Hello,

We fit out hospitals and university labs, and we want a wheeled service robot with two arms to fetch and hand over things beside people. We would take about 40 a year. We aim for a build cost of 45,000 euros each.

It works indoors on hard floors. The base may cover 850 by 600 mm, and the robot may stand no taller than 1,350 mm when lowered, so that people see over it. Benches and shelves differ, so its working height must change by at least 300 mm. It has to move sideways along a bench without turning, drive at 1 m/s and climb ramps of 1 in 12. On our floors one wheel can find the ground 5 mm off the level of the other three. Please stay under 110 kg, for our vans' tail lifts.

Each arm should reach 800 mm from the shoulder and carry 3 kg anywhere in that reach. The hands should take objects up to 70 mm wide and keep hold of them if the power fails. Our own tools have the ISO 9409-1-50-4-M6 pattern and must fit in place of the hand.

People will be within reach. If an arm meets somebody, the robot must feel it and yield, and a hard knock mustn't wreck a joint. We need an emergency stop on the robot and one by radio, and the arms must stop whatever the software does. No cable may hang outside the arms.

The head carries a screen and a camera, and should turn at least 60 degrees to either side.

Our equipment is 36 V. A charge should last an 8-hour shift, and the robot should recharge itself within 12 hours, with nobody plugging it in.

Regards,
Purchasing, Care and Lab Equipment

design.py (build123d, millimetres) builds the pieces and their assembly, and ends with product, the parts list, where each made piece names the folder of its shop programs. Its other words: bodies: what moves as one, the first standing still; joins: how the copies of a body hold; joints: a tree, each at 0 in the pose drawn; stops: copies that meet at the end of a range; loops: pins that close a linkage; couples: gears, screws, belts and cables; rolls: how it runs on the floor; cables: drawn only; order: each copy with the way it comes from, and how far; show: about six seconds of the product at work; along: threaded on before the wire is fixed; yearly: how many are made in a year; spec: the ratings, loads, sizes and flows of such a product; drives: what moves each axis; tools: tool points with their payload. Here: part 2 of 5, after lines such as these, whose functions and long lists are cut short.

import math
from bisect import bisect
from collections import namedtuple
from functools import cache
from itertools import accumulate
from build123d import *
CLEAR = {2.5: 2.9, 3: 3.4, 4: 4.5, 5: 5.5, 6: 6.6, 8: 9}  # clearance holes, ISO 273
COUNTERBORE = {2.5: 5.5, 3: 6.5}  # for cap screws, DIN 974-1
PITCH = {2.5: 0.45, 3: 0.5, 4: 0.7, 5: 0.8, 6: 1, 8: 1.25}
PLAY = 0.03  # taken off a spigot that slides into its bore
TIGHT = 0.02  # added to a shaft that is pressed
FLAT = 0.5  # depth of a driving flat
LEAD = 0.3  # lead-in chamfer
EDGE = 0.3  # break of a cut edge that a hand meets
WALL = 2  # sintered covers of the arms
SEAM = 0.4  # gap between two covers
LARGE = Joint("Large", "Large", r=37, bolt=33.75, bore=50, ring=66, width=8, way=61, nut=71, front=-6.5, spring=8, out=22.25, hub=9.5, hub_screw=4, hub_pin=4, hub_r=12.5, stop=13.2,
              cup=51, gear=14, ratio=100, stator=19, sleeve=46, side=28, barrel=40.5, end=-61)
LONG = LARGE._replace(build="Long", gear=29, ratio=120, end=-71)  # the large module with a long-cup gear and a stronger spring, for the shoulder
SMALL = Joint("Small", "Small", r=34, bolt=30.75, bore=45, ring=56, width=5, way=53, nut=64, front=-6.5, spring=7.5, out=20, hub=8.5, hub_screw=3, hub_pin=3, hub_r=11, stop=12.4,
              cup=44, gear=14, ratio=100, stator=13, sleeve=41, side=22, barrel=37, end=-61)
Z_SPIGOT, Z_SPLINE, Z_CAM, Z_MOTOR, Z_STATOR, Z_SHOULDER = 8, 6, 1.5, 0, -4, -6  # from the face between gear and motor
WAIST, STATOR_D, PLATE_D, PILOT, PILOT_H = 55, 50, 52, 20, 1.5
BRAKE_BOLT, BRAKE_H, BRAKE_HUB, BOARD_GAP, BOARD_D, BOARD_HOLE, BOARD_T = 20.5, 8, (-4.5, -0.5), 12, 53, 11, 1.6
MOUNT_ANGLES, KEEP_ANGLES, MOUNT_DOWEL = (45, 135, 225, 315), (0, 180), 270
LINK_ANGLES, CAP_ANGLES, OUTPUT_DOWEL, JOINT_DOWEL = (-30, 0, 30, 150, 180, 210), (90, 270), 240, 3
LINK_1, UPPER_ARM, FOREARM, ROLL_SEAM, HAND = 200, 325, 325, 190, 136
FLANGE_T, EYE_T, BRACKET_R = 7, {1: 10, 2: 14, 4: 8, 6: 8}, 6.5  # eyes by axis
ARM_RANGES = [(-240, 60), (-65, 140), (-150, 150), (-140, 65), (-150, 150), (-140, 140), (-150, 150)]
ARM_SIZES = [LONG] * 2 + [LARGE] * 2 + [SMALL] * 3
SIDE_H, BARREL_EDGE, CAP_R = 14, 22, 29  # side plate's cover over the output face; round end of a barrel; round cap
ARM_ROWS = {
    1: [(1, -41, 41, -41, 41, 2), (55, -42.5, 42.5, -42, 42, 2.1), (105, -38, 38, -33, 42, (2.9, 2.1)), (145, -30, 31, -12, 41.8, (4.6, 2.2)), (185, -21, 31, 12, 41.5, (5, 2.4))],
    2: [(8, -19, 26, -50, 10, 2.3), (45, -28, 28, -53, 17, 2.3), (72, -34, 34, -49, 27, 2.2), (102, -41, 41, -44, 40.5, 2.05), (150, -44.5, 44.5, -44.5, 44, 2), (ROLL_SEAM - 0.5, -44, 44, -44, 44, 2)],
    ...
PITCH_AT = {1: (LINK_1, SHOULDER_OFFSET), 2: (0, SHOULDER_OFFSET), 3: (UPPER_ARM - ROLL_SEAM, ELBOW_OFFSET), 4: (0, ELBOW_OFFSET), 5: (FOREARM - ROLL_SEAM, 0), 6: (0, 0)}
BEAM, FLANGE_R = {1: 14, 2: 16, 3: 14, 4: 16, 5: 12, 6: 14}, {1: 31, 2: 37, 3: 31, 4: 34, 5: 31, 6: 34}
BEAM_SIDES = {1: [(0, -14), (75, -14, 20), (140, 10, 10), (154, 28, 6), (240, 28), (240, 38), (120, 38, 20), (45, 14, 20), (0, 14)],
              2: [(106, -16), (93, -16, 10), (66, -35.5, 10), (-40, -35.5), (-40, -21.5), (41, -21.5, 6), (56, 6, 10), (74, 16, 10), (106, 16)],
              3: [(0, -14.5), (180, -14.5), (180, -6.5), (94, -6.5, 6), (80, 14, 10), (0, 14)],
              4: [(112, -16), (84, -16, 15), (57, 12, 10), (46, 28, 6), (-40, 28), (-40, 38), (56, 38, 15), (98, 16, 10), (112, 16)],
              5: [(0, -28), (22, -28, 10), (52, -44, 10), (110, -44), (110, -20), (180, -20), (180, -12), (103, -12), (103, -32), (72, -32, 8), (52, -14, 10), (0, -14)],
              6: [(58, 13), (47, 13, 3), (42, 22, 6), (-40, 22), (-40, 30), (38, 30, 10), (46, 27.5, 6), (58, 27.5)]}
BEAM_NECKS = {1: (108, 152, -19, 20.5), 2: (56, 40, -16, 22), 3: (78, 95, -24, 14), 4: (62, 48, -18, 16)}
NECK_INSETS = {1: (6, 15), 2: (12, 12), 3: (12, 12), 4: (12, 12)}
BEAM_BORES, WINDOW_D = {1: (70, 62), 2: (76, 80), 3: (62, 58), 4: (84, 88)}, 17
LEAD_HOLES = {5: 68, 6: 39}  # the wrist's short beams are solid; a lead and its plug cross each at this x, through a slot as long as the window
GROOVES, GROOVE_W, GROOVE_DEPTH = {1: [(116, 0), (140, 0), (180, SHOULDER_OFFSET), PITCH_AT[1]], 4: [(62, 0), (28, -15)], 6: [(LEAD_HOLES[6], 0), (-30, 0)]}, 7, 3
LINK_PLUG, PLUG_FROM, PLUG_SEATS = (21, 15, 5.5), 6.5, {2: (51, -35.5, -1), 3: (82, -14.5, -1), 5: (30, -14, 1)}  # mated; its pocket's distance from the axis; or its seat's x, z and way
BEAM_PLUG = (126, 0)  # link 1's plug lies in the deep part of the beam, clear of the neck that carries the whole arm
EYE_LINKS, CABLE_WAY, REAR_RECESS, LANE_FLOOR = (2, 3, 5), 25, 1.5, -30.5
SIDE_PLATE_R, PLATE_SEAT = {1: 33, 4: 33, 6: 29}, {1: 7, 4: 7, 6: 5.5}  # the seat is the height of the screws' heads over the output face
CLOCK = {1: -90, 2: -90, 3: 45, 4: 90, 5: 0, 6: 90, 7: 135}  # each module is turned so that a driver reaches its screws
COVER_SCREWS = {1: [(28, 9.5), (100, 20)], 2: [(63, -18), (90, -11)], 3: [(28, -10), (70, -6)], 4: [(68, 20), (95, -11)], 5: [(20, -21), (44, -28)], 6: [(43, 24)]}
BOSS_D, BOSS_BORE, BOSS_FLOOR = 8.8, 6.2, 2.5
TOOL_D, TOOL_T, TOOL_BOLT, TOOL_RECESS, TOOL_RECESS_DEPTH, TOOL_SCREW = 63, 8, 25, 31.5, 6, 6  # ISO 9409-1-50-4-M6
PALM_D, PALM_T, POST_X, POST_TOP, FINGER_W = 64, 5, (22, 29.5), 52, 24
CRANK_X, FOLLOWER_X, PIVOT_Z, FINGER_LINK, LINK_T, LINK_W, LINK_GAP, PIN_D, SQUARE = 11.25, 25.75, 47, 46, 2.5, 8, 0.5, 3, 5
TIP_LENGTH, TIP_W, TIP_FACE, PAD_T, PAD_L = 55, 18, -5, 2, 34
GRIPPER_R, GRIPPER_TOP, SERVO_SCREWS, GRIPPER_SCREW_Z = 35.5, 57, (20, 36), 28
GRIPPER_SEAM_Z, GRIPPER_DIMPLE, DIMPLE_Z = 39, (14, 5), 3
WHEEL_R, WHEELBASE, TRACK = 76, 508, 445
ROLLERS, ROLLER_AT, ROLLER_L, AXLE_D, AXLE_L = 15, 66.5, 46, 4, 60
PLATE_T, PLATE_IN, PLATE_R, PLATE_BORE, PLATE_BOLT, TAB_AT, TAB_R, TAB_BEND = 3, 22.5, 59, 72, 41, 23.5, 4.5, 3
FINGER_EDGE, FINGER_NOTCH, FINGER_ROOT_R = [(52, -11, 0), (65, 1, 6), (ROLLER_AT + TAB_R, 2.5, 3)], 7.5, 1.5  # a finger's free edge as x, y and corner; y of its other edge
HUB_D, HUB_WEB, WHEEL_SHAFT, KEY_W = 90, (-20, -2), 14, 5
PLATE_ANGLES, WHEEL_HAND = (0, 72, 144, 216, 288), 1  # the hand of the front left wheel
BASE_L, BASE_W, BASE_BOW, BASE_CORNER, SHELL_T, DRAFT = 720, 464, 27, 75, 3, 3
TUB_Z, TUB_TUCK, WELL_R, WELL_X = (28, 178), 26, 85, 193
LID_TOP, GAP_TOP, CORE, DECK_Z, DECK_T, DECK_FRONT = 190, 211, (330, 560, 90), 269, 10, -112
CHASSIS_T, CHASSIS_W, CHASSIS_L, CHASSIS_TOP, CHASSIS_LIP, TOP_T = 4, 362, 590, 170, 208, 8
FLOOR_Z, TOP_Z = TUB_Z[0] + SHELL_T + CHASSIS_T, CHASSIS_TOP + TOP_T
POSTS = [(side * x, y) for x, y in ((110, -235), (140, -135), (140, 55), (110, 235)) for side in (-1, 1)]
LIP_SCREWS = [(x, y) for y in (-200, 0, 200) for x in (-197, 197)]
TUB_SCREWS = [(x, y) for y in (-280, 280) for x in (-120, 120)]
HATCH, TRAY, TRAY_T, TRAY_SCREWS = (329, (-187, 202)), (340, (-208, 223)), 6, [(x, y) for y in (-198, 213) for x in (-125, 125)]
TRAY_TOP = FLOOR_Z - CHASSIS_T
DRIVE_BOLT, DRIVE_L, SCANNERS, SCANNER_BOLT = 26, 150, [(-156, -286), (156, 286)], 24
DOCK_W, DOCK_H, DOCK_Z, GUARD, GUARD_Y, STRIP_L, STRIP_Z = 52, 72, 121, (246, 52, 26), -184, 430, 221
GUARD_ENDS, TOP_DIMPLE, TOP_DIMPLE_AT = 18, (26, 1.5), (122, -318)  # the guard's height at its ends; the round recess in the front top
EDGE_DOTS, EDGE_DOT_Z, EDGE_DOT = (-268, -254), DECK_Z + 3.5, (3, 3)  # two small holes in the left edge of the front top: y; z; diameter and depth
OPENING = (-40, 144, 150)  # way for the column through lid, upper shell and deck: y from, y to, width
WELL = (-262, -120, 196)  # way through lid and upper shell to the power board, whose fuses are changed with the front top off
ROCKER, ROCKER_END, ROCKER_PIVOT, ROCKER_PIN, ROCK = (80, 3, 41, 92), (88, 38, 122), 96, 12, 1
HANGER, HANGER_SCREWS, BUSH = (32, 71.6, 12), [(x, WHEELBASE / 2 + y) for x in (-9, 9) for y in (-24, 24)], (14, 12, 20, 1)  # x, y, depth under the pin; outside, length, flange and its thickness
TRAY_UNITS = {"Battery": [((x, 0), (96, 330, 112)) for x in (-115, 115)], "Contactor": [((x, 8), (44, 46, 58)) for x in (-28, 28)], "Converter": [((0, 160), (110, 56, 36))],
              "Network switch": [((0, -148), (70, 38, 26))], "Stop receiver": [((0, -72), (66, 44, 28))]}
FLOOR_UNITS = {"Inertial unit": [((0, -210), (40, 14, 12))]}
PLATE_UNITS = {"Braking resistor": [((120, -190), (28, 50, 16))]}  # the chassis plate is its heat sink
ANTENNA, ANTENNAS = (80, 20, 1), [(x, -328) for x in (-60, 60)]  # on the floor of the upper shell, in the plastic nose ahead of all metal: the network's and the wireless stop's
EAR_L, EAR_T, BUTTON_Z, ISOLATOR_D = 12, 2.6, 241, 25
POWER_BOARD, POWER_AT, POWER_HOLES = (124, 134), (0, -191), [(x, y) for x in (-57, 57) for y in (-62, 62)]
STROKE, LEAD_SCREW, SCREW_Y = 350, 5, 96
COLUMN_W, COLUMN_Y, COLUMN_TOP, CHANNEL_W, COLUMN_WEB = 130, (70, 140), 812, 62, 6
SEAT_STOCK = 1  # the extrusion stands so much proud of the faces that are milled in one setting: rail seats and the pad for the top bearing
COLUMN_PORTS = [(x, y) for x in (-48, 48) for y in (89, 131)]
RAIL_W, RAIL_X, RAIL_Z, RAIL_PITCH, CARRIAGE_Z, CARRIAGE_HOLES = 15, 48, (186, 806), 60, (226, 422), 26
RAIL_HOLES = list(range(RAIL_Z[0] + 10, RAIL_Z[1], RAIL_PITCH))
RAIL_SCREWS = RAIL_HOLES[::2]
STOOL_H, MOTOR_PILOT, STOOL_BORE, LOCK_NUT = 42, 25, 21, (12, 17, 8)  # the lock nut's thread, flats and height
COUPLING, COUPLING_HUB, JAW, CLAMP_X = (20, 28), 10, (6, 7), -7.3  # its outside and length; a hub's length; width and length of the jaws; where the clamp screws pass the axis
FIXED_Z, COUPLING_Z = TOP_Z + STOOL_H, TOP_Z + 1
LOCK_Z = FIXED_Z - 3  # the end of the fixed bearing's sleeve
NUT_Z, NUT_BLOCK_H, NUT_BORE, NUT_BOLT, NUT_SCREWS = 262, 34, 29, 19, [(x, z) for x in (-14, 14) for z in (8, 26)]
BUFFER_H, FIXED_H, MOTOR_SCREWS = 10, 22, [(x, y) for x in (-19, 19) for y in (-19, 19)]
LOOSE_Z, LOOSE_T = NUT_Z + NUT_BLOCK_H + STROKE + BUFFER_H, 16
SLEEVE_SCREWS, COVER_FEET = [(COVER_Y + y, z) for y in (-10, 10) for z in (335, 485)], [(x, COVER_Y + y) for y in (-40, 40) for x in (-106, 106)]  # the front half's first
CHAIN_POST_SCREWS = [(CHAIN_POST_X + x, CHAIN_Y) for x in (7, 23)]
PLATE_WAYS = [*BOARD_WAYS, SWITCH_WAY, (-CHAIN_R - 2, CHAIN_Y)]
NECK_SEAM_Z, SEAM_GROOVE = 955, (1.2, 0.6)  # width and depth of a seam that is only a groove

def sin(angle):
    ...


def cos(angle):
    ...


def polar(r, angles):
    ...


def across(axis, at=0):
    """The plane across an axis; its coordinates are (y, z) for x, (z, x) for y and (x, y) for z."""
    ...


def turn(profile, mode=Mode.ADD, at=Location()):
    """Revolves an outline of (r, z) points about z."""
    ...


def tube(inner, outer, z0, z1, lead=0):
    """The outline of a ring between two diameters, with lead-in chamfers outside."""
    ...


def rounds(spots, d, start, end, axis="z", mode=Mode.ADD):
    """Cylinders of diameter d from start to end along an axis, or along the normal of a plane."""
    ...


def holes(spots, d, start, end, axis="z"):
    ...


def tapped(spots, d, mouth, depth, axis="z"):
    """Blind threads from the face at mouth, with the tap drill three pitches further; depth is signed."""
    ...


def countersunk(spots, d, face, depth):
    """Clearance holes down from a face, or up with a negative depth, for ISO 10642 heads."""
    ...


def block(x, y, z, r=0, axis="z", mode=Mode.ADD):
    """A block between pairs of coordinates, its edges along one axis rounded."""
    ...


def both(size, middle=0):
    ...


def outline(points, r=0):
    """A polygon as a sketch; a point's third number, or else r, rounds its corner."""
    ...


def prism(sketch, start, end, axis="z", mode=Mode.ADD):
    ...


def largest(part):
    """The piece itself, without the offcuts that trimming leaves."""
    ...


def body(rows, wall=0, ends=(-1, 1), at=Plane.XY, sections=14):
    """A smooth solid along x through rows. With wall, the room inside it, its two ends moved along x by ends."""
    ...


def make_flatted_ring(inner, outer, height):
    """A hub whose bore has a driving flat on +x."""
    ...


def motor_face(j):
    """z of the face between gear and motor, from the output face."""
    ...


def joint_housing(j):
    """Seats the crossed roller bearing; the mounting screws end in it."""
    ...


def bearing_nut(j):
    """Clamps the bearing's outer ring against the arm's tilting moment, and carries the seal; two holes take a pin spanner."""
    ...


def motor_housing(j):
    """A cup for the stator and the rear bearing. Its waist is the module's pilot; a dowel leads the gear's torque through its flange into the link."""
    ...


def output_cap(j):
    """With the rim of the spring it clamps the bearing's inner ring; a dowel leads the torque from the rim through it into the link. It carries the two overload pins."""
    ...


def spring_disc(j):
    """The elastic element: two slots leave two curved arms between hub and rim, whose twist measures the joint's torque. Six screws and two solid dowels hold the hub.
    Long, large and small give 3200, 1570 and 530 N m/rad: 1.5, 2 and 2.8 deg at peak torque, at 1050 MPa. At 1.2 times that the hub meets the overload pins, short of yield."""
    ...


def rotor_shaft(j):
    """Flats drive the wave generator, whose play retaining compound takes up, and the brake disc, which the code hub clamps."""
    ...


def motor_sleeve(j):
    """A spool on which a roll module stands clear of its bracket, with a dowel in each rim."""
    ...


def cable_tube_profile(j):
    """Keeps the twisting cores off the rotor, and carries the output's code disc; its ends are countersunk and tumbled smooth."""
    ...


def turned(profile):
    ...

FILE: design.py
@cache
def make_large_cable_tube():
    return turned(cable_tube_profile(LARGE))


@cache
def make_long_joint_housing():
    return joint_housing(LONG)


@cache
def make_long_spring_disc():
    return spring_disc(LONG)


@cache
def make_long_cable_tube():
    return turned(cable_tube_profile(LONG))


@cache
def make_small_joint_housing():
    return joint_housing(SMALL)


@cache
def make_small_motor_housing():
    return motor_housing(SMALL)


@cache
def make_small_output_cap():
    return output_cap(SMALL)


@cache
def make_small_spring_disc():
    return spring_disc(SMALL)


@cache
def make_small_rotor_shaft():
    return rotor_shaft(SMALL)


@cache
def make_small_bearing_nut():
    return bearing_nut(SMALL)


@cache
def make_small_motor_sleeve():
    return motor_sleeve(SMALL)


@cache
def make_small_cable_tube():
    return turned(cable_tube_profile(SMALL))


# ---------------------------------------------------------------- link brackets
def roll_face(link):
    """x of the face on which the sleeve of a link's roll module stands."""
    j = ARM_SIZES[link]
    return (HAND if link == 6 else ROLL_SEAM) + motor_face(j) + Z_SHOULDER - j.sleeve


def pitch_size(link):
    return ARM_SIZES[link if link % 2 else link - 1]


def on_flange(link, angles):
    """(y, z) of places on the bolt circle of a bracket's roll module."""
    j = ARM_SIZES[link - link % 2]
    return polar(j.out, [a + 90 * (link == 3) for a in angles]) if link % 2 else polar(j.bolt, [a + CLOCK[link + 1] for a in angles])


def output_turn(link):
    """How a bending module's output is turned on a side plate; the dowel lies away from the neck."""
    return 90 if link == 1 else -90


def on_end(link, angles):
    """(x, y) of places on the bolt circle of a bracket's bending module."""
    (x, y), j = PITCH_AT[link], pitch_size(link)
    ring = polar(j.bolt, [a + CLOCK[link + link % 2] for a in angles]) if link in EYE_LINKS else polar(j.out, [a + output_turn(link) for a in angles])
    return [(x + u, y + v) for u, v in ring]


def end_faces(link):
    """z from and to of a bracket's eye or side plate."""
    j = pitch_size(link)
    seat = j.side + motor_face(j) + Z_SHOULDER
    return (seat - EYE_T[link + link % 2], seat) if link in EYE_LINKS else (j.side, max(p[1] for p in BEAM_SIDES[link]))


def plug_place(link):
    """The middle of the face on which the link's plug lies."""
    if link in EYE_LINKS:
        x, z, way = PLUG_SEATS[link]
        return Pos(x, 0, z) * Rot(90 - 90 * way, 0, 0)
    x, y = PITCH_AT[link]
    spot = BEAM_PLUG if link == 1 else (x + PLUG_FROM + LINK_PLUG[0] / 2, y)
    return Pos(*spot, end_faces(link)[1] - plug_depth(link))


def plug_depth(link):
    """In the wrist's thinner plate the plug stands proud, under the cap."""
    return LINK_PLUG[2] - 2 * (link == 6)


def beam_plan(link):
    """A bracket seen along its bending axis: the beam, flared into its flange, its neck and its round end."""
    (x, y), half, r, end_r = PITCH_AT[link], BEAM[link], BRACKET_R, SIDE_PLATE_R.get(link, pitch_size(link).r)
    root, way = (FLANGE_T, 1) if link % 2 else (roll_face(link) - FLANGE_T, -1)
    flanks = []
    for k, side in enumerate((-1, 1)):
        flare = [(root - way, side * (half + r + 1)), (root, side * (half + r + 1)), (root, side * half, r)] if link != 1 else [(root - way, side * half)]
        if link in BEAM_NECKS:
            knee, neck, *edges = BEAM_NECKS[link]
            flanks.append(flare + [(knee, side * half, 10)] * (edges[k] != side * half) + [(neck, edges[k], 10), (x, y + side * (end_r - NECK_INSETS[link][k]))])
        else:
            flanks.append(flare + [(x, side * half)])
    with BuildSketch() as plan:
        add(outline(flanks[0] + flanks[1][::-1]))
        with Locations((x, y)):
            Circle(end_r)
        fillet([v for v in plan.vertices() if abs(math.dist((v.X, v.Y), (x, y)) - end_r) < 1e-3 and abs(v.Y - y) > 1e-3], r)
    return plan.sketch


def bracket_body(link):
    """Beam and flange with the bores that seat the modules, before the other holes go in."""
    face, way = (0, 1) if link % 2 else (roll_face(link), -1)
    with BuildPart() as part:
        prism(outline(BEAM_SIDES[link]), -70, 70, Plane.XZ)
        prism(beam_plan(link), -50, 50, mode=Mode.INTERSECT)
        block((face, face + way * FLANGE_T), both(80), both(80))
        turn(tube(2 * FLANGE_R[link], 140, face - way, face + way * (FLANGE_T + BRACKET_R)), Mode.SUBTRACT, Location(across("x")))
        if link % 2:
            holes([(0, 0)], PILOT, 0, FLANGE_T if link == 5 else PILOT_H + 2, "x")
        else:
            rounds([(0, 0)], WAIST, face, face + 1, "x")
            holes([(0, 0)], WAIST - 5, face + 1, face - REAR_RECESS, "x")
        holes([PITCH_AT[link]], WAIST if link in EYE_LINKS else PILOT, -50, 50)
    return part.part


def beam_bore(link):
    """Diameter, x of the mouth and x of the end of the hole along a beam."""
    return (PILOT - 0.5, 0, BEAM_BORES[link][0]) if link % 2 else (CABLE_WAY, roll_face(link), BEAM_BORES.get(link, [roll_face(link) - FLANGE_T])[0])


def groove_plan(link):
    """The pocket for the plug, and the groove for its lead."""
    with BuildSketch() as pocket:
        with Locations(tuple(plug_place(link).position)[:2]):
            RectangleRounded(LINK_PLUG[0] + 3, LINK_PLUG[1] + 2, 3.5)
    with BuildSketch() as groove:
        for a, b in zip(GROOVES[link], GROOVES[link][1:]):
            SlotCenterPoint(((a[0] + b[0]) / 2, (a[1] + b[1]) / 2), b, GROOVE_W)
    return pocket.sketch, groove.sketch


def lead_slot(link):
    with BuildSketch() as slot:
        with Locations((LEAD_HOLES[link], 0)):
            SlotOverall(WINDOW_D, GROOVE_W)
    return slot.sketch


def bracket(link):
    """A milled beam, hollow in links 1 to 4, joins a flange for the roll module to a side plate (links 1, 4, 6) or an eye (2, 3, 5) for the bending module."""
    eye, (low, high), (face, way) = link in EYE_LINKS, end_faces(link), (0, 1) if link % 2 else (roll_face(link), -1)
    with BuildPart() as part:
        add(bracket_body(link))
        if link != 5:
            holes([(0, 0)], *beam_bore(link), "x")
        if link in BEAM_BORES:
            holes([(BEAM_BORES[link][1], 0)], WINDOW_D, 0, -50 if eye else 50)
        holes(on_flange(link, LINK_ANGLES if link % 2 else MOUNT_ANGLES), CLEAR[3], face, face + way * FLANGE_T, "x")
        holes(on_flange(link, [OUTPUT_DOWEL if link % 2 else MOUNT_DOWEL]), JOINT_DOWEL + (PLAY if link % 2 else -TIGHT), face, face + way * (FLANGE_T + 2), "x")
        holes(on_end(link, MOUNT_ANGLES if eye else LINK_ANGLES), CLEAR[3], low, high)
        holes(on_end(link, [MOUNT_DOWEL if eye else OUTPUT_DOWEL]), JOINT_DOWEL + PLAY, low, high)
        if link in LEAD_HOLES:
            prism(lead_slot(link), -50, 50, mode=Mode.SUBTRACT)
        if link == 2:  # way for the lowest of the roll module's screws, and its driver
            block((-50, face - FLANGE_T - BRACKET_R), both(GROOVE_W), (-50, LANE_FLOOR), mode=Mode.SUBTRACT)
        if not eye:
            holes(on_end(link, LINK_ANGLES), COUNTERBORE[3], low + PLATE_SEAT[link], high)
            for plan, depth in zip(groove_plan(link), (plug_depth(link), GROOVE_DEPTH)):
                prism(plan, high - depth, high, mode=Mode.SUBTRACT)
        for side in (-1, 1):
            tapped([(z, u) for u, z in COVER_SCREWS[link]], 3, side * BEAM[link], -side * 6, "y")
    return part.part


@cache
def make_link_plug():
    """Plug and socket, mated."""
    with BuildPart() as plug:
        block(both(LINK_PLUG[0]), both(LINK_PLUG[1]), (0, LINK_PLUG[2]), 2, "x")
    return plug.part


# ---------------------------------------------------------------- arm covers
def drum(r, z0, z1, edge, at):
    """A barrel about z, rounded at its end z1."""
    with BuildPart() as barrel:
        rounds([at], 2 * r, z0, z1)
        fillet(barrel.edges().sort_by(Axis.Z)[-1 if z1 > z0 else 0], edge)
    return barrel.part


def hand_room(wall):
    """What the hand takes from the forearm's neck at the two ends of the wrist's range."""
    with BuildPart() as room:
        for angle in ARM_RANGES[5]:
            turn([(0, 28 - wall), (22 + wall, 28 - wall), (38 + wall, 49 - wall / 2), (38 + wall, 150), (0, 150)], at=Pos(*PITCH_AT[5]) * Rot(0, 0, angle) * Rot(0, 90, 0))
    return room.part


def limb(link, wall=0):
    """A link's outer body, or with wall the room inside it: a spindle that ends in a barrel or in the disc over a side plate."""
    j, at = pitch_size(link), PITCH_AT[link]
    with BuildPart() as shape:
        add(body(ARM_ROWS[link], wall, (-1, -2) if link % 2 else (2, 1)))
        if link in EYE_LINKS:
            if link == 5:
                add(hand_room(wall), mode=Mode.SUBTRACT)
            add(drum(j.barrel - wall, j.side - 3.5 + wall / 2, j.end + wall, BARREL_EDGE - wall, at))
        else:
            holes([at], 2 * (j.barrel + 1 + wall), -70, j.side - 2.5 + wall)
            add(drum(j.barrel - wall, j.side - 2.5 - wall / 4, j.side + SIDE_H - wall, 7 - wall, at))
    return shape.part


@cache
def limb_shell(link):
    j, half = pitch_size(link), BEAM[link]
    spots = [(z, x) for x, z in COVER_SCREWS[link]]
    with BuildPart() as room:
        add(limb(link, WALL))
        for side in (-1, 1):
            holes(spots, BOSS_D, side * half, side * 70, "y")
    with BuildPart() as shell:
        add(limb(link))
        add(room.part, mode=Mode.SUBTRACT)
        holes(spots, CLEAR[3], -70, 70, "y")
        for side in (-1, 1):
            holes(spots, BOSS_BORE, side * (half + BOSS_FLOOR), side * 70, "y")
        if link not in EYE_LINKS:
            holes([PITCH_AT[link]], 2 * CAP_R, j.side + 5, 70)
    return shell.part


def arm_cover(link, side):
    """Half a link's cover; the seam runs along the limb and jogs to pass through the bending axis."""
    (x, y), way = PITCH_AT[link], -1 if link % 2 else 1
    jog = pitch_size(link).barrel if link in EYE_LINKS else CAP_R + 3
    seam = [(x - way * 60, y), *([(x + way * jog, y), (x + way * (jog + 26), 0)] if y else []), (x + way * 220, 0)]
    with BuildPart() as cover:
        add(limb_shell(link))
        prism(outline([(u, v + side * SEAM / 2) for u, v in seam] + [(seam[-1][0], side * 90), (seam[0][0], side * 90)]), -90, 90, mode=Mode.INTERSECT)
    return largest(cover.part)


@cache
def make_joint_cap():
    """A crowned disc over the side plate's screws; its skirt snaps behind the covers' wall. z = 0 is their outer face."""
    skirt = CAP_R - 0.1
    with BuildPart() as cap:
        with BuildSketch(Plane.XZ):
            with BuildLine():
                Polyline((0, 3.2), (0, 1.6), (skirt - 1.4, 0), (skirt - 1.4, -3.6), (skirt - 0.4, -3.6), (skirt + 0.75, -WALL - 0.2), (skirt, -WALL - 0.05), (skirt, 0), (CAP_R + 2, 0), (CAP_R + 2, 1.1))
                TangentArc((0, 3.2), (CAP_R + 2, 1.1), tangent=(1, 0))
            make_face()
        revolve(axis=Axis.Z)
    return cap.part


@cache
def make_link_1_bracket():
    return bracket(1)


@cache
def make_link_1_front_cover():
    return arm_cover(1, -1)


@cache
def make_link_1_rear_cover():
    return arm_cover(1, 1)


@cache
def make_link_2_bracket():
    return bracket(2)


@cache
def make_link_2_front_cover():
    return arm_cover(2, -1)


@cache
def make_link_2_rear_cover():
    return arm_cover(2, 1)


@cache
def make_link_3_bracket():
    return bracket(3)


@cache
def make_link_3_front_cover():
    return arm_cover(3, -1)


@cache
def make_link_3_rear_cover():
    return arm_cover(3, 1)


@cache
def make_link_4_bracket():
    return bracket(4)


@cache
def make_link_4_front_cover():
    return arm_cover(4, -1)


@cache
def make_link_4_rear_cover():
    return arm_cover(4, 1)


@cache
def make_link_5_bracket():
    return bracket(5)


@cache
def make_link_5_front_cover():
    return arm_cover(5, -1)


@cache
def make_link_5_rear_cover():
    return arm_cover(5, 1)


@cache
def make_link_6_bracket():
    return bracket(6)


@cache
def make_link_6_front_cover():
    return arm_cover(6, -1)


@cache
def make_link_6_rear_cover():
    return arm_cover(6, 1)


# ---------------------------------------------------------------- gripper
def tool_flange_profile():
    r, pilot, recess, floor = TOOL_D / 2, PILOT / 2, TOOL_RECESS / 2, TOOL_T - TOOL_RECESS_DEPTH
    return [(pilot + LEAD, 0), (r - 0.5, 0), (r, 0.5), (r, TOOL_T - 0.5), (r - 0.5, TOOL_T), (recess + LEAD, TOOL_T), (recess, TOOL_T - LEAD), (recess, floor), (pilot, floor), (pilot, LEAD)]


@cache
def make_tool_flange():
    """Outside, bolt circle, recess and dowel of ISO 9409-1-50-4-M6."""
    with BuildPart() as flange:
        turn(tool_flange_profile())
        holes(polar(SMALL.out, LINK_ANGLES), CLEAR[3], 0, TOOL_T)
        holes(polar(SMALL.out, LINK_ANGLES), COUNTERBORE[3], 3, TOOL_T)
        holes(polar(SMALL.out, [OUTPUT_DOWEL]), JOINT_DOWEL + PLAY, 0, TOOL_T)
        holes(polar(TOOL_BOLT, MOUNT_ANGLES), TOOL_SCREW, 0, TOOL_T)
        holes(polar(TOOL_BOLT, [90]), TOOL_SCREW - TIGHT, 0, TOOL_T)
    return flange.part


@cache
def make_palm():
    """A disc with two posts for the finger drives; its four screws stand clear of drives and fingers, so the gripper comes off whole. No quick changer"""
    with BuildPart() as palm:
        rounds([(0, 0)], PALM_D, 0, PALM_T)
        rounds([(0, 0)], TOOL_RECESS - PLAY, -3, 0)
        for side in (-1, 1):
            block([side * x for x in POST_X], both(FINGER_W), (PALM_T, POST_TOP))
        holes([(GRIPPER_SCREW_Z, x * FOLLOWER_X) for x in (-1, 1)], 3, -20, 20, "y")
        holes([(0, 0)], WINDOW_D, -3, PALM_T)
        holes(polar(TOOL_BOLT, MOUNT_ANGLES), CLEAR[TOOL_SCREW], 0, PALM_T)
        holes(polar(TOOL_BOLT, [90]), TOOL_SCREW + PLAY, 0, PALM_T)
        holes([(0, z) for z in SERVO_SCREWS], CLEAR[3], -40, 40, "x")
        holes([(PIVOT_Z, x * FOLLOWER_X) for x in (-1, 1)], PIN_D + 0.05, -20, 20, "y")
    return palm.part


@cache
def make_finger_drive():
    with BuildPart() as case:
        block((0.5, POST_X[0]), both(FINGER_W), (14, PIVOT_Z + 7), 2, "y")
        holes([(PIVOT_Z, CRANK_X)], 8.1, -20, 20, "y")
        holes([(0, z) for z in SERVO_SCREWS], 3, POST_X[0] - 6, POST_X[0], "x")
    return case.part


@cache
def make_finger_shaft():
    """The drive's output, with a square and a thread at each end."""
    shoulder = FINGER_W / 2 + LINK_GAP
    with BuildPart() as shaft:
        rounds([(0, 0)], 8, -shoulder, shoulder)
        block(both(SQUARE), both(SQUARE), both(2 * (shoulder + LINK_T) - 0.4), 0.8)
        for side in (-1, 1):
            holes([(0, 0)], 3, side * 7, side * 16)
    return shaft.part


def finger_link(crank):
    with BuildPart() as link:
        with BuildSketch():
            with Locations((FINGER_LINK / 2, 0)):
                SlotCenterToCenter(FINGER_LINK, LINK_W)
            if crank:
                Circle(5.8)
                RectangleRounded(SQUARE + 0.1, SQUARE + 0.1, 0.5, mode=Mode.SUBTRACT)
        extrude(amount=LINK_T)
        holes([(FINGER_LINK, 0)] + [(0, 0)] * (not crank), PIN_D - TIGHT, 0, LINK_T)
    return link.part


@cache
def make_finger_crank():
    return finger_link(True)


@cache
def make_finger_link():
    return finger_link(False)


@cache
def make_fingertip():
    """x across the grip, y along the finger, z along the pins; the crank's pin is the origin."""
    span = FOLLOWER_X - CRANK_X
    with BuildPart() as tip:
        prism(outline([(TIP_FACE, -4.5, 3), (span + 4.5, -4.5, 4), (span + 4.5, 5.5, 4), (3, 15, 8), (-0.5, TIP_LENGTH, 2), (TIP_FACE, TIP_LENGTH)]), *both(FINGER_W))
        for side in (-1, 1):
            block((-10, 30), (12, 60), (side * TIP_W / 2, side * 20), mode=Mode.SUBTRACT)
        holes([(0, 0), (span, 0)], PIN_D + 0.05, -20, 20)
    return tip.part


@cache
def make_finger_pad():
    with BuildPart() as pad:
        block(both(PAD_L), both(TIP_W), (0, PAD_T), 1.5)
    return pad.part


@cache
def make_gripper_cover():
    """One of two like halves, notched for the finger links."""
    spots, seat = [(GRIPPER_SCREW_Z, x * FOLLOWER_X) for x in (-1, 1)], FINGER_W / 2
    with BuildPart() as room:
        add(drum(GRIPPER_R - WALL, -TOOL_T, GRIPPER_TOP - WALL, 5, (0, 0)))
        holes(spots, BOSS_D - 0.8, seat, 50, "y")
    with BuildPart() as cover:
        add(drum(GRIPPER_R, 0.5 - TOOL_T, GRIPPER_TOP, 7, (0, 0)))
        add(room.part, mode=Mode.SUBTRACT)
        turn(tube(2 * (GRIPPER_R - SEAM_GROOVE[1]), 80, *both(SEAM_GROOVE[0], GRIPPER_SEAM_Z)), Mode.SUBTRACT)
        block(both(GRIPPER_DIMPLE[0]), (GRIPPER_R - 0.9, 50), both(GRIPPER_DIMPLE[1], DIMPLE_Z), 2.4, "y", Mode.SUBTRACT)
        block(both(80), (-50, SEAM / 2), (-20, 70), mode=Mode.SUBTRACT)
        block(both(80), both(2 * (seat + LINK_GAP + LINK_T + 1)), (PIVOT_Z - 5, 70), 3, "x", Mode.SUBTRACT)
        holes(spots, CLEAR[3], 0, 50, "y")
        holes(spots, 6, seat + BOSS_FLOOR, 50, "y")
    return cover.part


# ---------------------------------------------------------------- mecanum wheels
def wheel_hub_profile():
    r, recess, (a, b) = HUB_D / 2, PLATE_BORE / 2 - 1.5, HUB_WEB
    spigot, end = PLATE_BORE / 2 - 0.1, PLATE_IN + PLATE_T
    return [(spigot - LEAD, -end), (spigot, LEAD - end), (spigot, -PLATE_IN), (r, -PLATE_IN), (r, PLATE_IN), (spigot, PLATE_IN), (spigot, end - LEAD), (spigot - LEAD, end), (recess, end),
            (recess, b + 3), (recess - 3, b), (WHEEL_SHAFT / 2, b), (WHEEL_SHAFT / 2, a + 0.5), (WHEEL_SHAFT / 2 + 0.5, a), (recess, a), (recess, -end)]


@cache
def make_wheel_hub():
    """A drum between the two plates. Bore and keyway to DIN 6885."""
    with BuildPart() as hub:
        turn(wheel_hub_profile())
        block((0, WHEEL_SHAFT / 2 + 2.3), both(KEY_W), HUB_WEB, mode=Mode.SUBTRACT)
        for side in (-1, 1):
            tapped(polar(PLATE_BOLT, PLATE_ANGLES), 4, side * PLATE_IN, -side * 9)
        holes(polar(24, range(30, 360, 60)), 10, *HUB_WEB)
    return hub.part


def tab_layout():
    """Along a wheel plate's finger: y at which its bend begins, and the straight length from the bend to the axle."""
    corner = TAB_AT / cos(45) - PLATE_IN
    setback = TAB_BEND * math.tan(math.radians(22.5))
    return corner - setback, (PLATE_IN - TAB_AT * sin(45)) / sin(45) - setback


def wheel_plate_flat(hand, reach):
    """The ring with its fifteen fingers, each running to y = reach."""
    with BuildSketch() as flat:
        Circle(PLATE_R)
        with PolarLocations(0, ROLLERS):
            finger = [*FINGER_EDGE, (ROLLER_AT + TAB_R, reach, 0), (ROLLER_AT - TAB_R, reach, 0), (ROLLER_AT - TAB_R, FINGER_NOTCH, FINGER_ROOT_R), (FINGER_EDGE[0][0], FINGER_NOTCH, 0)]
            add(outline([(x, hand * y, r) for x, y, r in finger]))
        fillet([v for v in flat.vertices() if abs(math.hypot(v.X, v.Y) - PLATE_R) < 1e-3], FINGER_ROOT_R)
        Circle(PLATE_BORE / 2, mode=Mode.SUBTRACT)
        with Locations(*polar(PLATE_BOLT, PLATE_ANGLES)):
            Circle(CLEAR[4] / 2, mode=Mode.SUBTRACT)
    return flat.sketch


def roller_place(hand):
    """The first roller's middle, with z along its axle."""
    return Pos(ROLLER_AT, 0, 0) * Rot(-45 * hand, 0, 0)


def wheel_plate(hand):
    """Each finger ends in a tab, bent 45 degrees, that carries one end of a roller's axle."""
    start, straight = tab_layout()
    with BuildPart() as tab:
        with BuildSketch(Plane.XZ.offset(-hand * start), mode=Mode.PRIVATE) as root:
            with Locations((ROLLER_AT, PLATE_IN + PLATE_T / 2)):
                Rectangle(2 * TAB_R, PLATE_T)
        revolve(root.sketch, Axis((0, hand * start, PLATE_IN - TAB_BEND), (-hand, 0, 0)), 45)
        with BuildSketch(Plane(roller_place(hand)).offset(TAB_AT)):
            Circle(TAB_R)
            with Locations((0, -hand * straight / 2)):
                Rectangle(2 * TAB_R, straight)
            Circle(4.2 / 2, mode=Mode.SUBTRACT)
        extrude(amount=PLATE_T)
    with BuildPart() as plate:
        prism(wheel_plate_flat(hand, start), PLATE_IN, PLATE_IN + PLATE_T)
        with PolarLocations(0, ROLLERS):
            add(tab.part)
    return plate.part


@cache
def make_left_wheel_plate():
    return wheel_plate(1)


@cache
def make_right_wheel_plate():
    return wheel_plate(-1)

@cache
def make_roller():
    """Crowned so that the wheel's outline is a circle."""
    half, end = ROLLER_L / 2, WHEEL_R - math.hypot(ROLLER_AT, ROLLER_L / 2 * sin(45)) - 0.3
    with BuildPart() as roller:
        with BuildSketch(Plane.XZ):
            with BuildLine():
                Polyline((end, -half), (AXLE_D / 2 + 0.04, -half), (AXLE_D / 2 + 0.04, half), (end, half))
                ThreePointArc((end, half), (WHEEL_R - ROLLER_AT, 0), (end, -half))
            make_face()
        revolve(axis=Axis.Z)
    return roller.part


@cache
def make_wheel_drive():
    """z = 0 is the gearbox's face."""
    with BuildPart() as case:
        turn([(0, -DRIVE_L), (27, -DRIVE_L), (28.5, 2 - DRIVE_L), (28.5, -58), (31, -58), (31, 0), (12, 0), (12, CHASSIS_T), (10.05, CHASSIS_T), (10.05, -20), (0, -20)])
        holes(polar(DRIVE_BOLT, MOUNT_ANGLES), 5, -10, 0)
    return case.part


DRIVE_X = CHASSIS_W / 2 - CHASSIS_T
SHAFT_SHOULDER, SHAFT_TIP = (TRACK / 2 + z - DRIVE_X for z in HUB_WEB)


@cache
def make_wheel_shaft():
    """The gearbox's output with its key."""
    with BuildPart() as shaft:
        r = (WHEEL_SHAFT - PLAY) / 2
        turn([(0, -19.5), (10, -19.5), (10, SHAFT_SHOULDER), (r, SHAFT_SHOULDER), (r, SHAFT_TIP - 1), (r - 0.5, SHAFT_TIP - 0.5), (0, SHAFT_TIP - 0.5)])
        block((4, WHEEL_SHAFT / 2 + 2), both(KEY_W - PLAY), (SHAFT_SHOULDER + 1, SHAFT_TIP - 2))
        holes([(0, 0)], 5, SHAFT_TIP - 15, SHAFT_TIP)
    return shaft.part


# ---------------------------------------------------------------- base shells
TAN_DRAFT = math.tan(math.radians(DRAFT))


def base_plan(width, length, corner):
    """Straight sides, bowed ends and round corners."""
    x, y = width / 2, length / 2
    with BuildSketch() as plan:
        with BuildLine():
            for side in (-1, 1):
                ThreePointArc((-x, side * (y - BASE_BOW)), (0, side * y), (x, side * (y - BASE_BOW)))
                Line((side * x, BASE_BOW - y), (side * x, y - BASE_BOW))
        make_face()
        fillet(plan.vertices(), corner)
    return plan.sketch


def creases(part, below):
    """The sharp edges of a body under a height."""
    meeting = {}
    for face in part.faces():
        for edge in face.edges():
            meeting.setdefault(edge, []).append(face.normal_at(edge @ 0.5))
    return [edge for edge, (a, *others) in meeting.items() if (edge @ 0.5).Z < below - 1 and others and a.get_angle(others[0]) > 10]


def tub(wall=0):
    """The lower shell's body, or the room in it: tucked in toward the floor, with four wheel wells."""
    (low, high), middle = TUB_Z, 105
    with BuildPart() as shape:
        for z, tuck in ((low + wall, TUB_TUCK - wall * 0.2), (middle, 10), (high, 0)):
            with BuildSketch(Plane.XY.offset(z)):
                add(base_plan(BASE_W - 6 - 2 * (tuck + wall), BASE_L - 2 * (wall + (high - z) * TAN_DRAFT), BASE_CORNER - wall))
        loft()
        fillet(shape.faces().sort_by(Axis.Z)[0].edges(), 12 - wall)
        r = WELL_R + wall
        with BuildPart(mode=Mode.PRIVATE) as well:
            with BuildSketch(Plane.YZ.offset(150)):
                with BuildLine():
                    edge, foot = (r * cos(4), WHEEL_R + r * sin(4)), r / cos(4) + WHEEL_R * math.tan(math.radians(4))
                    ThreePointArc(edge, (0, WHEEL_R + r), (-edge[0], edge[1]))
                    Polyline((-edge[0], edge[1]), (-foot, 0), (foot, 0), edge)
                make_face()
            extrude(amount=120)
            split(bisect_by=Plane((WELL_X - wall, 0, WHEEL_R + WELL_R), z_dir=(cos(DRAFT), 0, -sin(DRAFT))))
            fillet([e for e in well.faces().sort_by(Axis.X)[0].edges() if e.center().Z > 1], 8 + wall)
        for y in both(WHEELBASE):
            add([well.part.moved(Pos(0, y) * Rot(0, 0, a)) for a in (0, 180)], mode=Mode.SUBTRACT)
        fillet(creases(shape.part, high), 6.5 - wall)
    return shape.part


DOCK_PLACE = Pos(0, (TUB_Z[1] - DOCK_Z) * TAN_DRAFT - BASE_L / 2, DOCK_Z) * Rot(90 + DRAFT, 0, 0)  # z out of the front wall
DOCK_SCREWS, CONTACTS, CONTACT, DOCK_T = [(0, -28), (0, 28)], [(0, -17), (0, 17)], (32, 12), 8


def axle_holes():
    """(y, z, diameter) of the holes in the wheel wells: for the shaft and for the heads of the drive's screws, which rise and fall with the rear axle"""
    return [(y + u, WHEEL_R + v, d) for y, shaft, head in zip(both(WHEELBASE), (25, 29), (11, 17)) for (u, v), d in [((0, 0), shaft), *((p, head) for p in polar(DRIVE_BOLT, MOUNT_ANGLES))]]


def cut_tray_way():
    block(both(TRAY[0] + 4), (TRAY[1][0] - 2, TRAY[1][1] + 2), (0, FLOOR_Z), 14, mode=Mode.SUBTRACT)


@cache
def make_lower_shell():
    with BuildPart() as shell:
        add(tub())
        add(tub(SHELL_T), mode=Mode.SUBTRACT)
        holes(TUB_SCREWS, CLEAR[4], 0, FLOOR_Z)
        cut_tray_way()
        for y, z, d in axle_holes():
            holes([(y, z)], d, -200, 200, "x")
        holes(DOCK_SCREWS, CLEAR[3], -6, 2, Plane(DOCK_PLACE))
        holes(CONTACTS, 6, -6, 2, Plane(DOCK_PLACE))
    return shell.part


def lid(wall=0):
    """The floor of the scanners' gap, with the raised core that carries the upper shell."""
    foot = TUB_Z[1] + SEAM
    with BuildPart() as shape:
        prism(base_plan(BASE_W - 6 - 2 * wall, BASE_L - 2 * wall, BASE_CORNER - wall), foot, LID_TOP - wall)
        fillet(shape.faces().sort_by(Axis.Z)[-1].edges(), 11 - wall)
        with BuildSketch(Plane.XY.offset(LID_TOP - wall)):
            RectangleRounded(CORE[0] - 2 * wall, CORE[1] - 2 * wall, CORE[2] - wall)
        extrude(amount=GAP_TOP - LID_TOP, taper=5)
        fillet(shape.faces().sort_by(Axis.Z)[-1].edges(), 7 - wall)
        fillet([e for e in shape.edges() if abs(e.center().Z - LID_TOP + wall) < 1e-3 and abs(e.center().X) < CORE[0] / 2 + 1 and abs(e.center().Y) < CORE[1] / 2 + 1], 4 + wall)
    return shape.part


def cut_column_way(z0, z1):
    block(both(OPENING[2]), OPENING[:2], (z0, z1), 5, mode=Mode.SUBTRACT)


def cut_board_way(z0, z1):
    block(both(WELL[2]), WELL[:2], (z0, z1), 12, mode=Mode.SUBTRACT)


@cache
def make_scanner_lid():
    with BuildPart() as shell:
        add(lid())
        add(lid(SHELL_T), mode=Mode.SUBTRACT)
        cut_column_way(LID_TOP, GAP_TOP)
        holes(POSTS, CLEAR[6], LID_TOP, GAP_TOP)
        cut_board_way(LID_TOP, GAP_TOP)
    return shell.part


def tier(wall=0):
    with BuildPart() as shape:
        for z in (GAP_TOP + wall, DECK_Z - SEAM):
            inset = wall + (DECK_Z - z) * TAN_DRAFT
            with BuildSketch(Plane.XY.offset(z)):
                add(base_plan(BASE_W - 2 * inset, BASE_L - 2 * inset, BASE_CORNER - inset))
        loft()
        fillet(shape.faces().sort_by(Axis.Z)[0].edges(), 6 - wall)
    return shape.part


def scanner_screws(x, y):
    return [(x - SCANNER_BOLT, y + SCANNER_BOLT), (x + SCANNER_BOLT, y - SCANNER_BOLT)]


BOW_R = ((BASE_W / 2) ** 2 + BASE_BOW ** 2) / (2 * BASE_BOW)
# Stop button, power button and battery isolator in the rear wall, z outward, with their panel holes
BUTTONS = {d: Pos(0, BASE_L / 2 - BOW_R, BUTTON_Z) * Rot(0, 0, angle) * Pos(0, BOW_R - (DECK_Z - BUTTON_Z) * TAN_DRAFT) * Rot(-90 - DRAFT, 0, 0) for d, angle in ((22, 0), (16, 4), (ISOLATOR_D, -4))}


@cache
def make_upper_shell():
    with BuildPart() as shell:
        add(tier())
        add(tier(SHELL_T), mode=Mode.SUBTRACT)
        floor = (GAP_TOP, GAP_TOP + SHELL_T)
        cut_column_way(*floor)
        holes(POSTS, CLEAR[6], *floor)
        cut_board_way(*floor)
        holes(SCANNERS, 46, *floor)
        holes([p for at in SCANNERS for p in scanner_screws(*at)], CLEAR[3], *floor)
        holes([(STRIP_L / 2 - 5, STRIP_Z)], 4, -240, 240, "x")
        for d, place in BUTTONS.items():
            holes([(0, 0)], d + 0.3, -6, 2, Plane(place))
    return shell.part


def top_plan(front):
    with BuildSketch() as plan:
        add(base_plan(BASE_W, BASE_L, BASE_CORNER))
        with Locations((0, DECK_FRONT + (SEAM if not front else 0))):
            Rectangle(600, 600, align=(Align.CENTER, Align.MAX if front else Align.MIN), mode=Mode.INTERSECT)
    return plan.sketch


GUARD_SCREWS = [(x, GUARD_Y) for x in (-95, 95)]


@cache
def make_front_top():
    with BuildPart() as top:
        prism(top_plan(True), DECK_Z, DECK_Z + DECK_T)
        fillet([e for e in top.faces().sort_by(Axis.Z)[-1].edges() if e.center().Y < DECK_FRONT - 1], 4)
        countersunk([p for p in POSTS if p[1] < DECK_FRONT], 6, DECK_Z + DECK_T, DECK_T)
        holes(GUARD_SCREWS, CLEAR[3], DECK_Z, DECK_Z + DECK_T)
        holes([TOP_DIMPLE_AT], TOP_DIMPLE[0], DECK_Z + DECK_T - TOP_DIMPLE[1], DECK_Z + DECK_T)
        holes([(y, EDGE_DOT_Z) for y in EDGE_DOTS], EDGE_DOT[0], BASE_W / 2 - EDGE_DOT[1], BASE_W / 2, "x")
    return top.part


@cache
def make_deck():
    with BuildPart() as deck:
        prism(top_plan(False), DECK_Z, DECK_Z + DECK_T)
        cut_column_way(DECK_Z, DECK_Z + DECK_T)
        chamfer(deck.edges().filter_by(Plane.XY), EDGE)
        countersunk([p for p in POSTS if p[1] > DECK_FRONT], 6, DECK_Z + DECK_T, DECK_T)
        holes(COVER_FEET, 4, DECK_Z, DECK_Z + DECK_T)
    return deck.part


def guard(wall=0):
    (w, d, h), z = GUARD, DECK_Z + DECK_T
    with BuildPart() as shape:
        with BuildSketch(Plane.XZ.offset(-GUARD_Y)):
            with BuildLine():
                arch = ThreePointArc((wall - w / 2, z + GUARD_ENDS - wall), (0, z + h - wall), (w / 2 - wall, z + GUARD_ENDS - wall))
                Polyline(arch @ 1, (w / 2 - wall, z), (wall - w / 2, z), arch @ 0)
            make_face()
        extrude(amount=d / 2 - wall, both=True)
        fillet([edge for edge in shape.edges() if edge.center().Z > z + 1], 4 - wall)
    return shape.part


@cache
def make_deck_guard():
    """The black bar across the front of the deck, with an arched top."""
    z = DECK_Z + DECK_T
    with BuildPart() as bar:
        add(guard())
        add(guard(SHELL_T), mode=Mode.SUBTRACT)
        rounds(GUARD_SCREWS, 9, z, z + GUARD_ENDS + 1.5)
        holes(GUARD_SCREWS, 2.3, z, z + 12)
    return bar.part


@cache
def make_dock_block():
    with BuildPart() as dock:
        block(both(DOCK_W), both(DOCK_H), (0, DOCK_T), 6)
        chamfer(dock.faces().sort_by(Axis.Z)[-1].edges(), 1.5)
        for x, y in CONTACTS:
            block(both(CONTACT[0] + 0.6), both(CONTACT[1] + 0.6, y), (DOCK_T - 1.5, DOCK_T), 2, mode=Mode.SUBTRACT)
        holes(CONTACTS, 6, 0, DOCK_T)
        holes(DOCK_SCREWS, 2.3, 0, DOCK_T - 0.8)
    return dock.part


@cache
def make_dock_contact():
    with BuildPart() as contact:
        block(both(CONTACT[0]), both(CONTACT[1]), (0, 1.5), 2)
    return contact.part


@cache
def make_light_strip():
    with BuildPart() as strip:
        block(both(5), both(STRIP_L), (0, 2), 2)
    return strip.part


@cache
def make_antenna():
    with BuildPart() as antenna:
        block(both(ANTENNA[0]), both(ANTENNA[1]), (0, ANTENNA[2]), 2)
    return antenna.part


@cache
def make_laser_scanner():
    """It hangs head down from the floor of the upper shell."""
    with BuildPart() as scanner:
        block(both(58), both(58), (0, 48), 5)
        turn([(0, -21), (19, -21), (22, -4), (22, 0), (0, 0)])
        holes(scanner_screws(0, 0), 3, 0, 7)
    return scanner.part


def panel_button(d, head, high):
    return turned([(0, -32), (d / 2 - 1, -32), (d / 2 - 1, -14), (d / 2, -14), (d / 2, 0), (d / 2 + 3, 0), (d / 2 + 3, high / 2), (head / 2, high / 2), (head / 2 - 1, high * 0.85), (head / 4, high), (0, high)])


@cache
def make_stop_button():
    return panel_button(22, 38, 22)


@cache
def make_power_button():
    return panel_button(16, 17, 4)


@cache
def make_battery_isolator():
    """Its neck comes through the wall from behind; the key comes off."""
    with BuildPart() as isolator:
        turn([(0, -40), (20, -40), (20, -SHELL_T - 0.3), (ISOLATOR_D / 2, -SHELL_T - 0.3), (ISOLATOR_D / 2, 9), (0, 9)])
        block(both(22), both(6), (9, 24), 2.9)
    return isolator.part


# ---------------------------------------------------------------- chassis
def unit_screws(size):
    """The holes in the two ears of a boxed unit."""
    return [(x, y) for x in (both(size[0] - 24) if size[0] >= 90 else [0]) for y in both(size[1] + EAR_L)]


def unit_thread(size):
    return 4 if size[2] > 30 else 3


@cache
def make_unit(size):
    """A bought box on z = 0, with an ear at each end."""
    with BuildPart() as unit:
        block(both(size[0]), both(size[1]), (0, size[2]), 4)
        block(both(size[0] - 8), both(size[1] + 2 * EAR_L), (0, EAR_T), 3)
        holes(unit_screws(size), CLEAR[unit_thread(size)], 0, EAR_T)
    return unit.part


def unit_taps(units):
    return [(x + u, y + v) for spots in units.values() for (x, y), size in spots for u, v in unit_screws(size)]


# Threads by size
FLOOR_TAPS = {4: TUB_SCREWS + TRAY_SCREWS, 3: unit_taps(FLOOR_UNITS)}
TRAY_TAPS = {d: unit_taps({name: spots for name, spots in TRAY_UNITS.items() if unit_thread(spots[0][1]) == d}) for d in (4, 3)}
PLATE_TAPS = [(POWER_AT[0] + u, POWER_AT[1] + v) for u, v in POWER_HOLES] + unit_taps(PLATE_UNITS)
ROCKER_NOTCH = (CHASSIS_W / 2 - 20, (WHEELBASE - ROCKER_END[0]) / 2 - 4, ROCKER_END[2] + (CHASSIS_W / 2) * math.tan(math.radians(ROCK)))  # x from, y from, z to; its top stops the axle


@cache
def make_belly_tray():
    with BuildPart() as tray:
        z = (TRAY_TOP - TRAY_T, TRAY_TOP)
        block(both(TRAY[0]), TRAY[1], z, 12)
        for d, spots in TRAY_TAPS.items():
            holes(spots, d, *z)
        under, upper = tray.faces().filter_by(Plane.XY).sort_by(Axis.Z)
        chamfer(under.edges() + upper.outer_wire().edges(), EDGE)
        countersunk(TRAY_SCREWS, 4, z[0], -TRAY_T)
    return tray.part


@cache
def make_chassis():
    """A top-hat section, closed by the chassis plate. Its walls carry the front drives, and are notched for the rear axle."""
    t, x, low = CHASSIS_T, CHASSIS_W / 2, FLOOR_Z - CHASSIS_T
    half = [(x, low, 2 * t), (x, CHASSIS_TOP - t, t), (CHASSIS_LIP, CHASSIS_TOP - t), (CHASSIS_LIP, CHASSIS_TOP), (x - t, CHASSIS_TOP, 2 * t), (x - t, FLOOR_Z, t)]
    with BuildPart() as chassis:
        prism(outline(half + [(-p[0], *p[1:]) for p in half[::-1]]), *both(CHASSIS_L), Plane.XZ)
        block(both(HATCH[0]), HATCH[1], (low, FLOOR_Z), 6, mode=Mode.SUBTRACT)
        for d, spots in FLOOR_TAPS.items():
            holes(spots, d, low, FLOOR_Z)
        holes(LIP_SCREWS, 4, CHASSIS_TOP - t, CHASSIS_TOP)
        drive_holes(-WHEELBASE / 2, WHEEL_R, -x, x, "x")
        for side in (-1, 1):
            block((side * ROCKER_NOTCH[0], side * CHASSIS_LIP), (ROCKER_NOTCH[1], CHASSIS_L), (0, ROCKER_NOTCH[2]), mode=Mode.SUBTRACT)
    return chassis.part


def drive_holes(u, v, *span):
    """For a wheel drive's pilot and screws."""
    holes([(u, v)], 24.3, *span)
    holes([(u + a, v + b) for a, b in polar(DRIVE_BOLT, MOUNT_ANGLES)], CLEAR[5], *span)


def axle_flank():
    """(x, z, corner) of a flange of the rear axle, from its underside up."""
    low, end = ROCKER[2:]
    return [(DRIVE_X, low, 0), (DRIVE_X, end, 0), (0, ROCKER_PIVOT + 15, 60), (-DRIVE_X, end, 0), (-DRIVE_X, low, 0)]


@cache
def make_rear_axle():
    """A channel that is open above; the drives lie in it. y = 0 is the axle."""
    wide, t, low, _ = ROCKER
    half = [(wide / 2, low, 2 * t), (wide / 2, CHASSIS_TOP), (wide / 2 - t, CHASSIS_TOP), (wide / 2 - t, low + t, t)]
    with BuildPart() as axle:
        prism(outline(half + [(-p[0], *p[1:]) for p in half[::-1]]), -DRIVE_X, DRIVE_X, "x")
        prism(outline(axle_flank()), -wide, wide, Plane.XZ, Mode.INTERSECT)
        holes([(ROCKER_PIVOT, 0)], ROCKER_PIN + 0.05, -wide, wide, "y")
    return axle.part


@cache
def make_axle_plate():
    """Fillet-welded to an end of the rear axle. x across the plate, y its height."""
    wide, low, high = ROCKER_END
    with BuildPart() as plate:
        block(both(wide), (low, high), (0, CHASSIS_T), 4)
        drive_holes(0, WHEEL_R, 0, CHASSIS_T)
    return plate.part


@cache
def make_axle_hanger():
    """Hangs from the chassis plate, between the rear drives. The origin is on the pivot."""
    wide, long, under = HANGER
    with BuildPart() as hanger:
        block(both(wide), both(long), (-under, CHASSIS_TOP - ROCKER_PIVOT))
        holes([(0, 0)], BUSH[0], -long, long, "y")
        tapped([(x, y - WHEELBASE / 2) for x, y in HANGER_SCREWS], 5, CHASSIS_TOP - ROCKER_PIVOT, -14)
    return hanger.part


@cache
def make_axle_bush():
    """z = 0 is under its flange."""
    outside, long, flange, t = BUSH
    bore, r = ROCKER_PIN / 2 + 0.02, outside / 2 + TIGHT
    return turned([(bore, t - long), (r - LEAD, t - long), (r, t - long + LEAD), (r, 0), (flange / 2, 0), (flange / 2, t), (bore, t)])


@cache
def make_axle_pivot():
    """A shoulder screw; z = 0 is under its head."""
    r, end = ROCKER_PIN / 2 - 0.01, -ROCKER[0] + 0.1
    with BuildPart() as screw:
        turn([(0, end - 16), (4.2, end - 16), (5, end - 15), (5, end), (r, end), (r, 0), (9, 0), (9, 8), (8, 9), (0, 9)])
        with BuildSketch(Plane.XY.offset(9)):
            RegularPolygon(3, 6, major_radius=False)
        extrude(amount=-5, mode=Mode.SUBTRACT)
    return screw.part


@cache
def make_chassis_plate():
    with BuildPart() as plate:
        z = (CHASSIS_TOP, TOP_Z)
        block(both(2 * CHASSIS_LIP), both(CHASSIS_L), z, 15)
        holes(LIP_SCREWS, CLEAR[4], *z)
        holes(POSTS, 6, *z)
        holes(PLATE_TAPS, 3, *z)
        holes(COLUMN_PORTS, CLEAR[8], *z)
        holes(HANGER_SCREWS + CHAIN_POST_SCREWS, CLEAR[5], *z)
        holes(PLATE_WAYS, 24, *z)
        holes([(0, SCREW_Y)], MOTOR_PILOT, *z)
        holes([(x, SCREW_Y + y) for x, y in MOTOR_SCREWS], CLEAR[4], *z)
    return plate.part


@cache
def make_power_board():
    with BuildPart() as board:
        block(both(POWER_BOARD[0]), both(POWER_BOARD[1]), (0, BOARD_T), 3)
        holes(POWER_HOLES, 3.2, 0, BOARD_T)
    return board.part


# ---------------------------------------------------------------- lift
def column_section():
    """Two hollow posts with screw ports, joined by a web behind the ball screw."""
    front, rear, x, inner = COLUMN_Y[0] - SEAT_STOCK, COLUMN_Y[1], COLUMN_W / 2, CHANNEL_W / 2
    half = [(inner, front, 1), (x, front, 1), (x, rear, 4), (inner, rear - COLUMN_WEB - SEAT_STOCK, 2)]
    with BuildSketch() as profile:
        add(outline(half[:3] + [(-p[0], *p[1:]) for p in half[2::-1]] + [(-inner, *half[3][1:]), half[3]]))
        with Locations(*[(side * RAIL_X, 110) for side in (-1, 1)]):
            RectangleRounded(26, 26, 4, mode=Mode.SUBTRACT)
        with Locations(*COLUMN_PORTS):
            Circle((8 - PITCH[8]) / 2, mode=Mode.SUBTRACT)
    return profile.sketch


BEARING_PAD = (both(CHANNEL_W - 5), (COLUMN_Y[0], COLUMN_Y[1] - COLUMN_WEB), (LOOSE_Z - 6, COLUMN_TOP + 7))  # runs out at the top, where the bearing block comes in
LOOSE_SCREWS = [(LOOSE_Z + LOOSE_T / 2, x) for x in (-20, 20)]
SWITCH_Z, SWITCH_L = (NUT_Z + 1, NUT_Z + NUT_BLOCK_H + STROKE - 1), 15  # the nut block's edges reach the switches 1 mm before the buffers, and pass them at 1 mm


@cache
def make_column():
    with BuildPart() as column:
        prism(column_section(), TOP_Z, COLUMN_TOP)
        for side in (-1, 1):  # each rail lies against a shoulder
            block((side * (RAIL_X - RAIL_W / 2), side * COLUMN_W), (0, COLUMN_Y[0]), (TOP_Z, COLUMN_TOP), mode=Mode.SUBTRACT)
        block(*BEARING_PAD, 6.5, "y", Mode.SUBTRACT)
        holes(COLUMN_PORTS, 8, TOP_Z, TOP_Z + 20)
        tapped([(z, side * RAIL_X) for z in RAIL_SCREWS for side in (-1, 1)], 4, COLUMN_Y[0], 8, "y")
        web = (COLUMN_Y[1] - COLUMN_WEB, COLUMN_Y[1])
        holes(LOOSE_SCREWS, CLEAR[5], *web, "y")
        holes([(z, 0) for z in SWITCH_Z], 8, web[0] - SEAT_STOCK, web[1], "y")
    return column.part


@cache
def make_rail():
    """Size 15; its foot lies on y = 0."""
    with BuildPart() as rail:
        block(both(RAIL_W), (-15, 0), RAIL_Z)
        for side in (-1, 1):
            block((side * 5.5, side * 8), (-9, -4), RAIL_Z, mode=Mode.SUBTRACT)
        holes([(z, 0) for z in RAIL_HOLES], CLEAR[4], -15, 0, "y")
        holes([(z, 0) for z in RAIL_HOLES], 7.5, -15, -9.7, "y")
    return rail.part


def carriage_holes(z, x):
    return [(z + u, x + v) for u in both(CARRIAGE_HOLES) for v in both(CARRIAGE_HOLES)]


@cache
def make_carriage():
    with BuildPart() as carriage:
        block(both(34), (-24, -4.3), both(56))
        block(both(15.1), (-15.05, -8.95), both(56), mode=Mode.SUBTRACT)
        block(both(11.1), (-9, 0), both(56), mode=Mode.SUBTRACT)
        holes(carriage_holes(0, 0), 4, -24, -18.5, "y")
    return carriage.part


SCREW_THREAD = (LOCK_Z - LOCK_NUT[2] - 1, LOCK_Z + 1)


@cache
def make_ball_screw():
    """Bought with its ends ground; a lock nut draws the fixed bearing against its shoulder, and a flat takes the coupling's torque."""
    end, fixed, loose, tip, (first, last) = 5, 6 + TIGHT / 4, 5 + TIGHT / 4, COUPLING_Z + COUPLING[1] - COUPLING_HUB, SCREW_THREAD
    with BuildPart() as screw:
        turn([(0, tip), (end - LEAD, tip), (end, tip + LEAD), (end, first), (LOCK_NUT[0] / 2, first), (LOCK_NUT[0] / 2, last), (fixed, last), (fixed, FIXED_Z + FIXED_H), (8, FIXED_Z + FIXED_H),
              (8, LOOSE_Z), (6.5, LOOSE_Z), (6.5, LOOSE_Z + 8), (loose, LOOSE_Z + 8), (loose, LOOSE_Z + LOOSE_T), (0, LOOSE_Z + LOOSE_T)])
        block((5 - FLAT, 6), both(12), (tip, first - 0.5), mode=Mode.SUBTRACT)
    return screw.part


@cache
def make_coupling_half(upper):
    """A slit hub with its tangential clamp screw; z = 0 is its outer end. The upper one's jaws plug into the lower one, which is drawn in one with the spider"""
    (d, length), (wide, long) = COUPLING, JAW
    with BuildPart() as half:
        add(make_flatted_ring(10, d, COUPLING_HUB))
        block((-d, 0), both(1), (0, COUPLING_HUB - 2), mode=Mode.SUBTRACT)
        holes([(COUPLING_HUB / 2 - 1, CLAMP_X)], 4.5, *((3, d) if upper else (-d, -3)), "y")
        with BuildPart(mode=Mode.ADD):
            turn(tube(11, d, COUPLING_HUB, COUPLING_HUB + long if upper else length - COUPLING_HUB))
            block(both(wide), both(2 * d), (COUPLING_HUB + 0.5 * (not upper), length), mode=Mode.INTERSECT if upper else Mode.SUBTRACT)
    return half.part


COUPLING_SCREWS = [(COUPLING_Z - TOP_Z + z, CLAMP_X) for z in (COUPLING_HUB / 2 - 1, COUPLING[1] - COUPLING_HUB / 2 + 1)]  # z over the chassis plate, and x
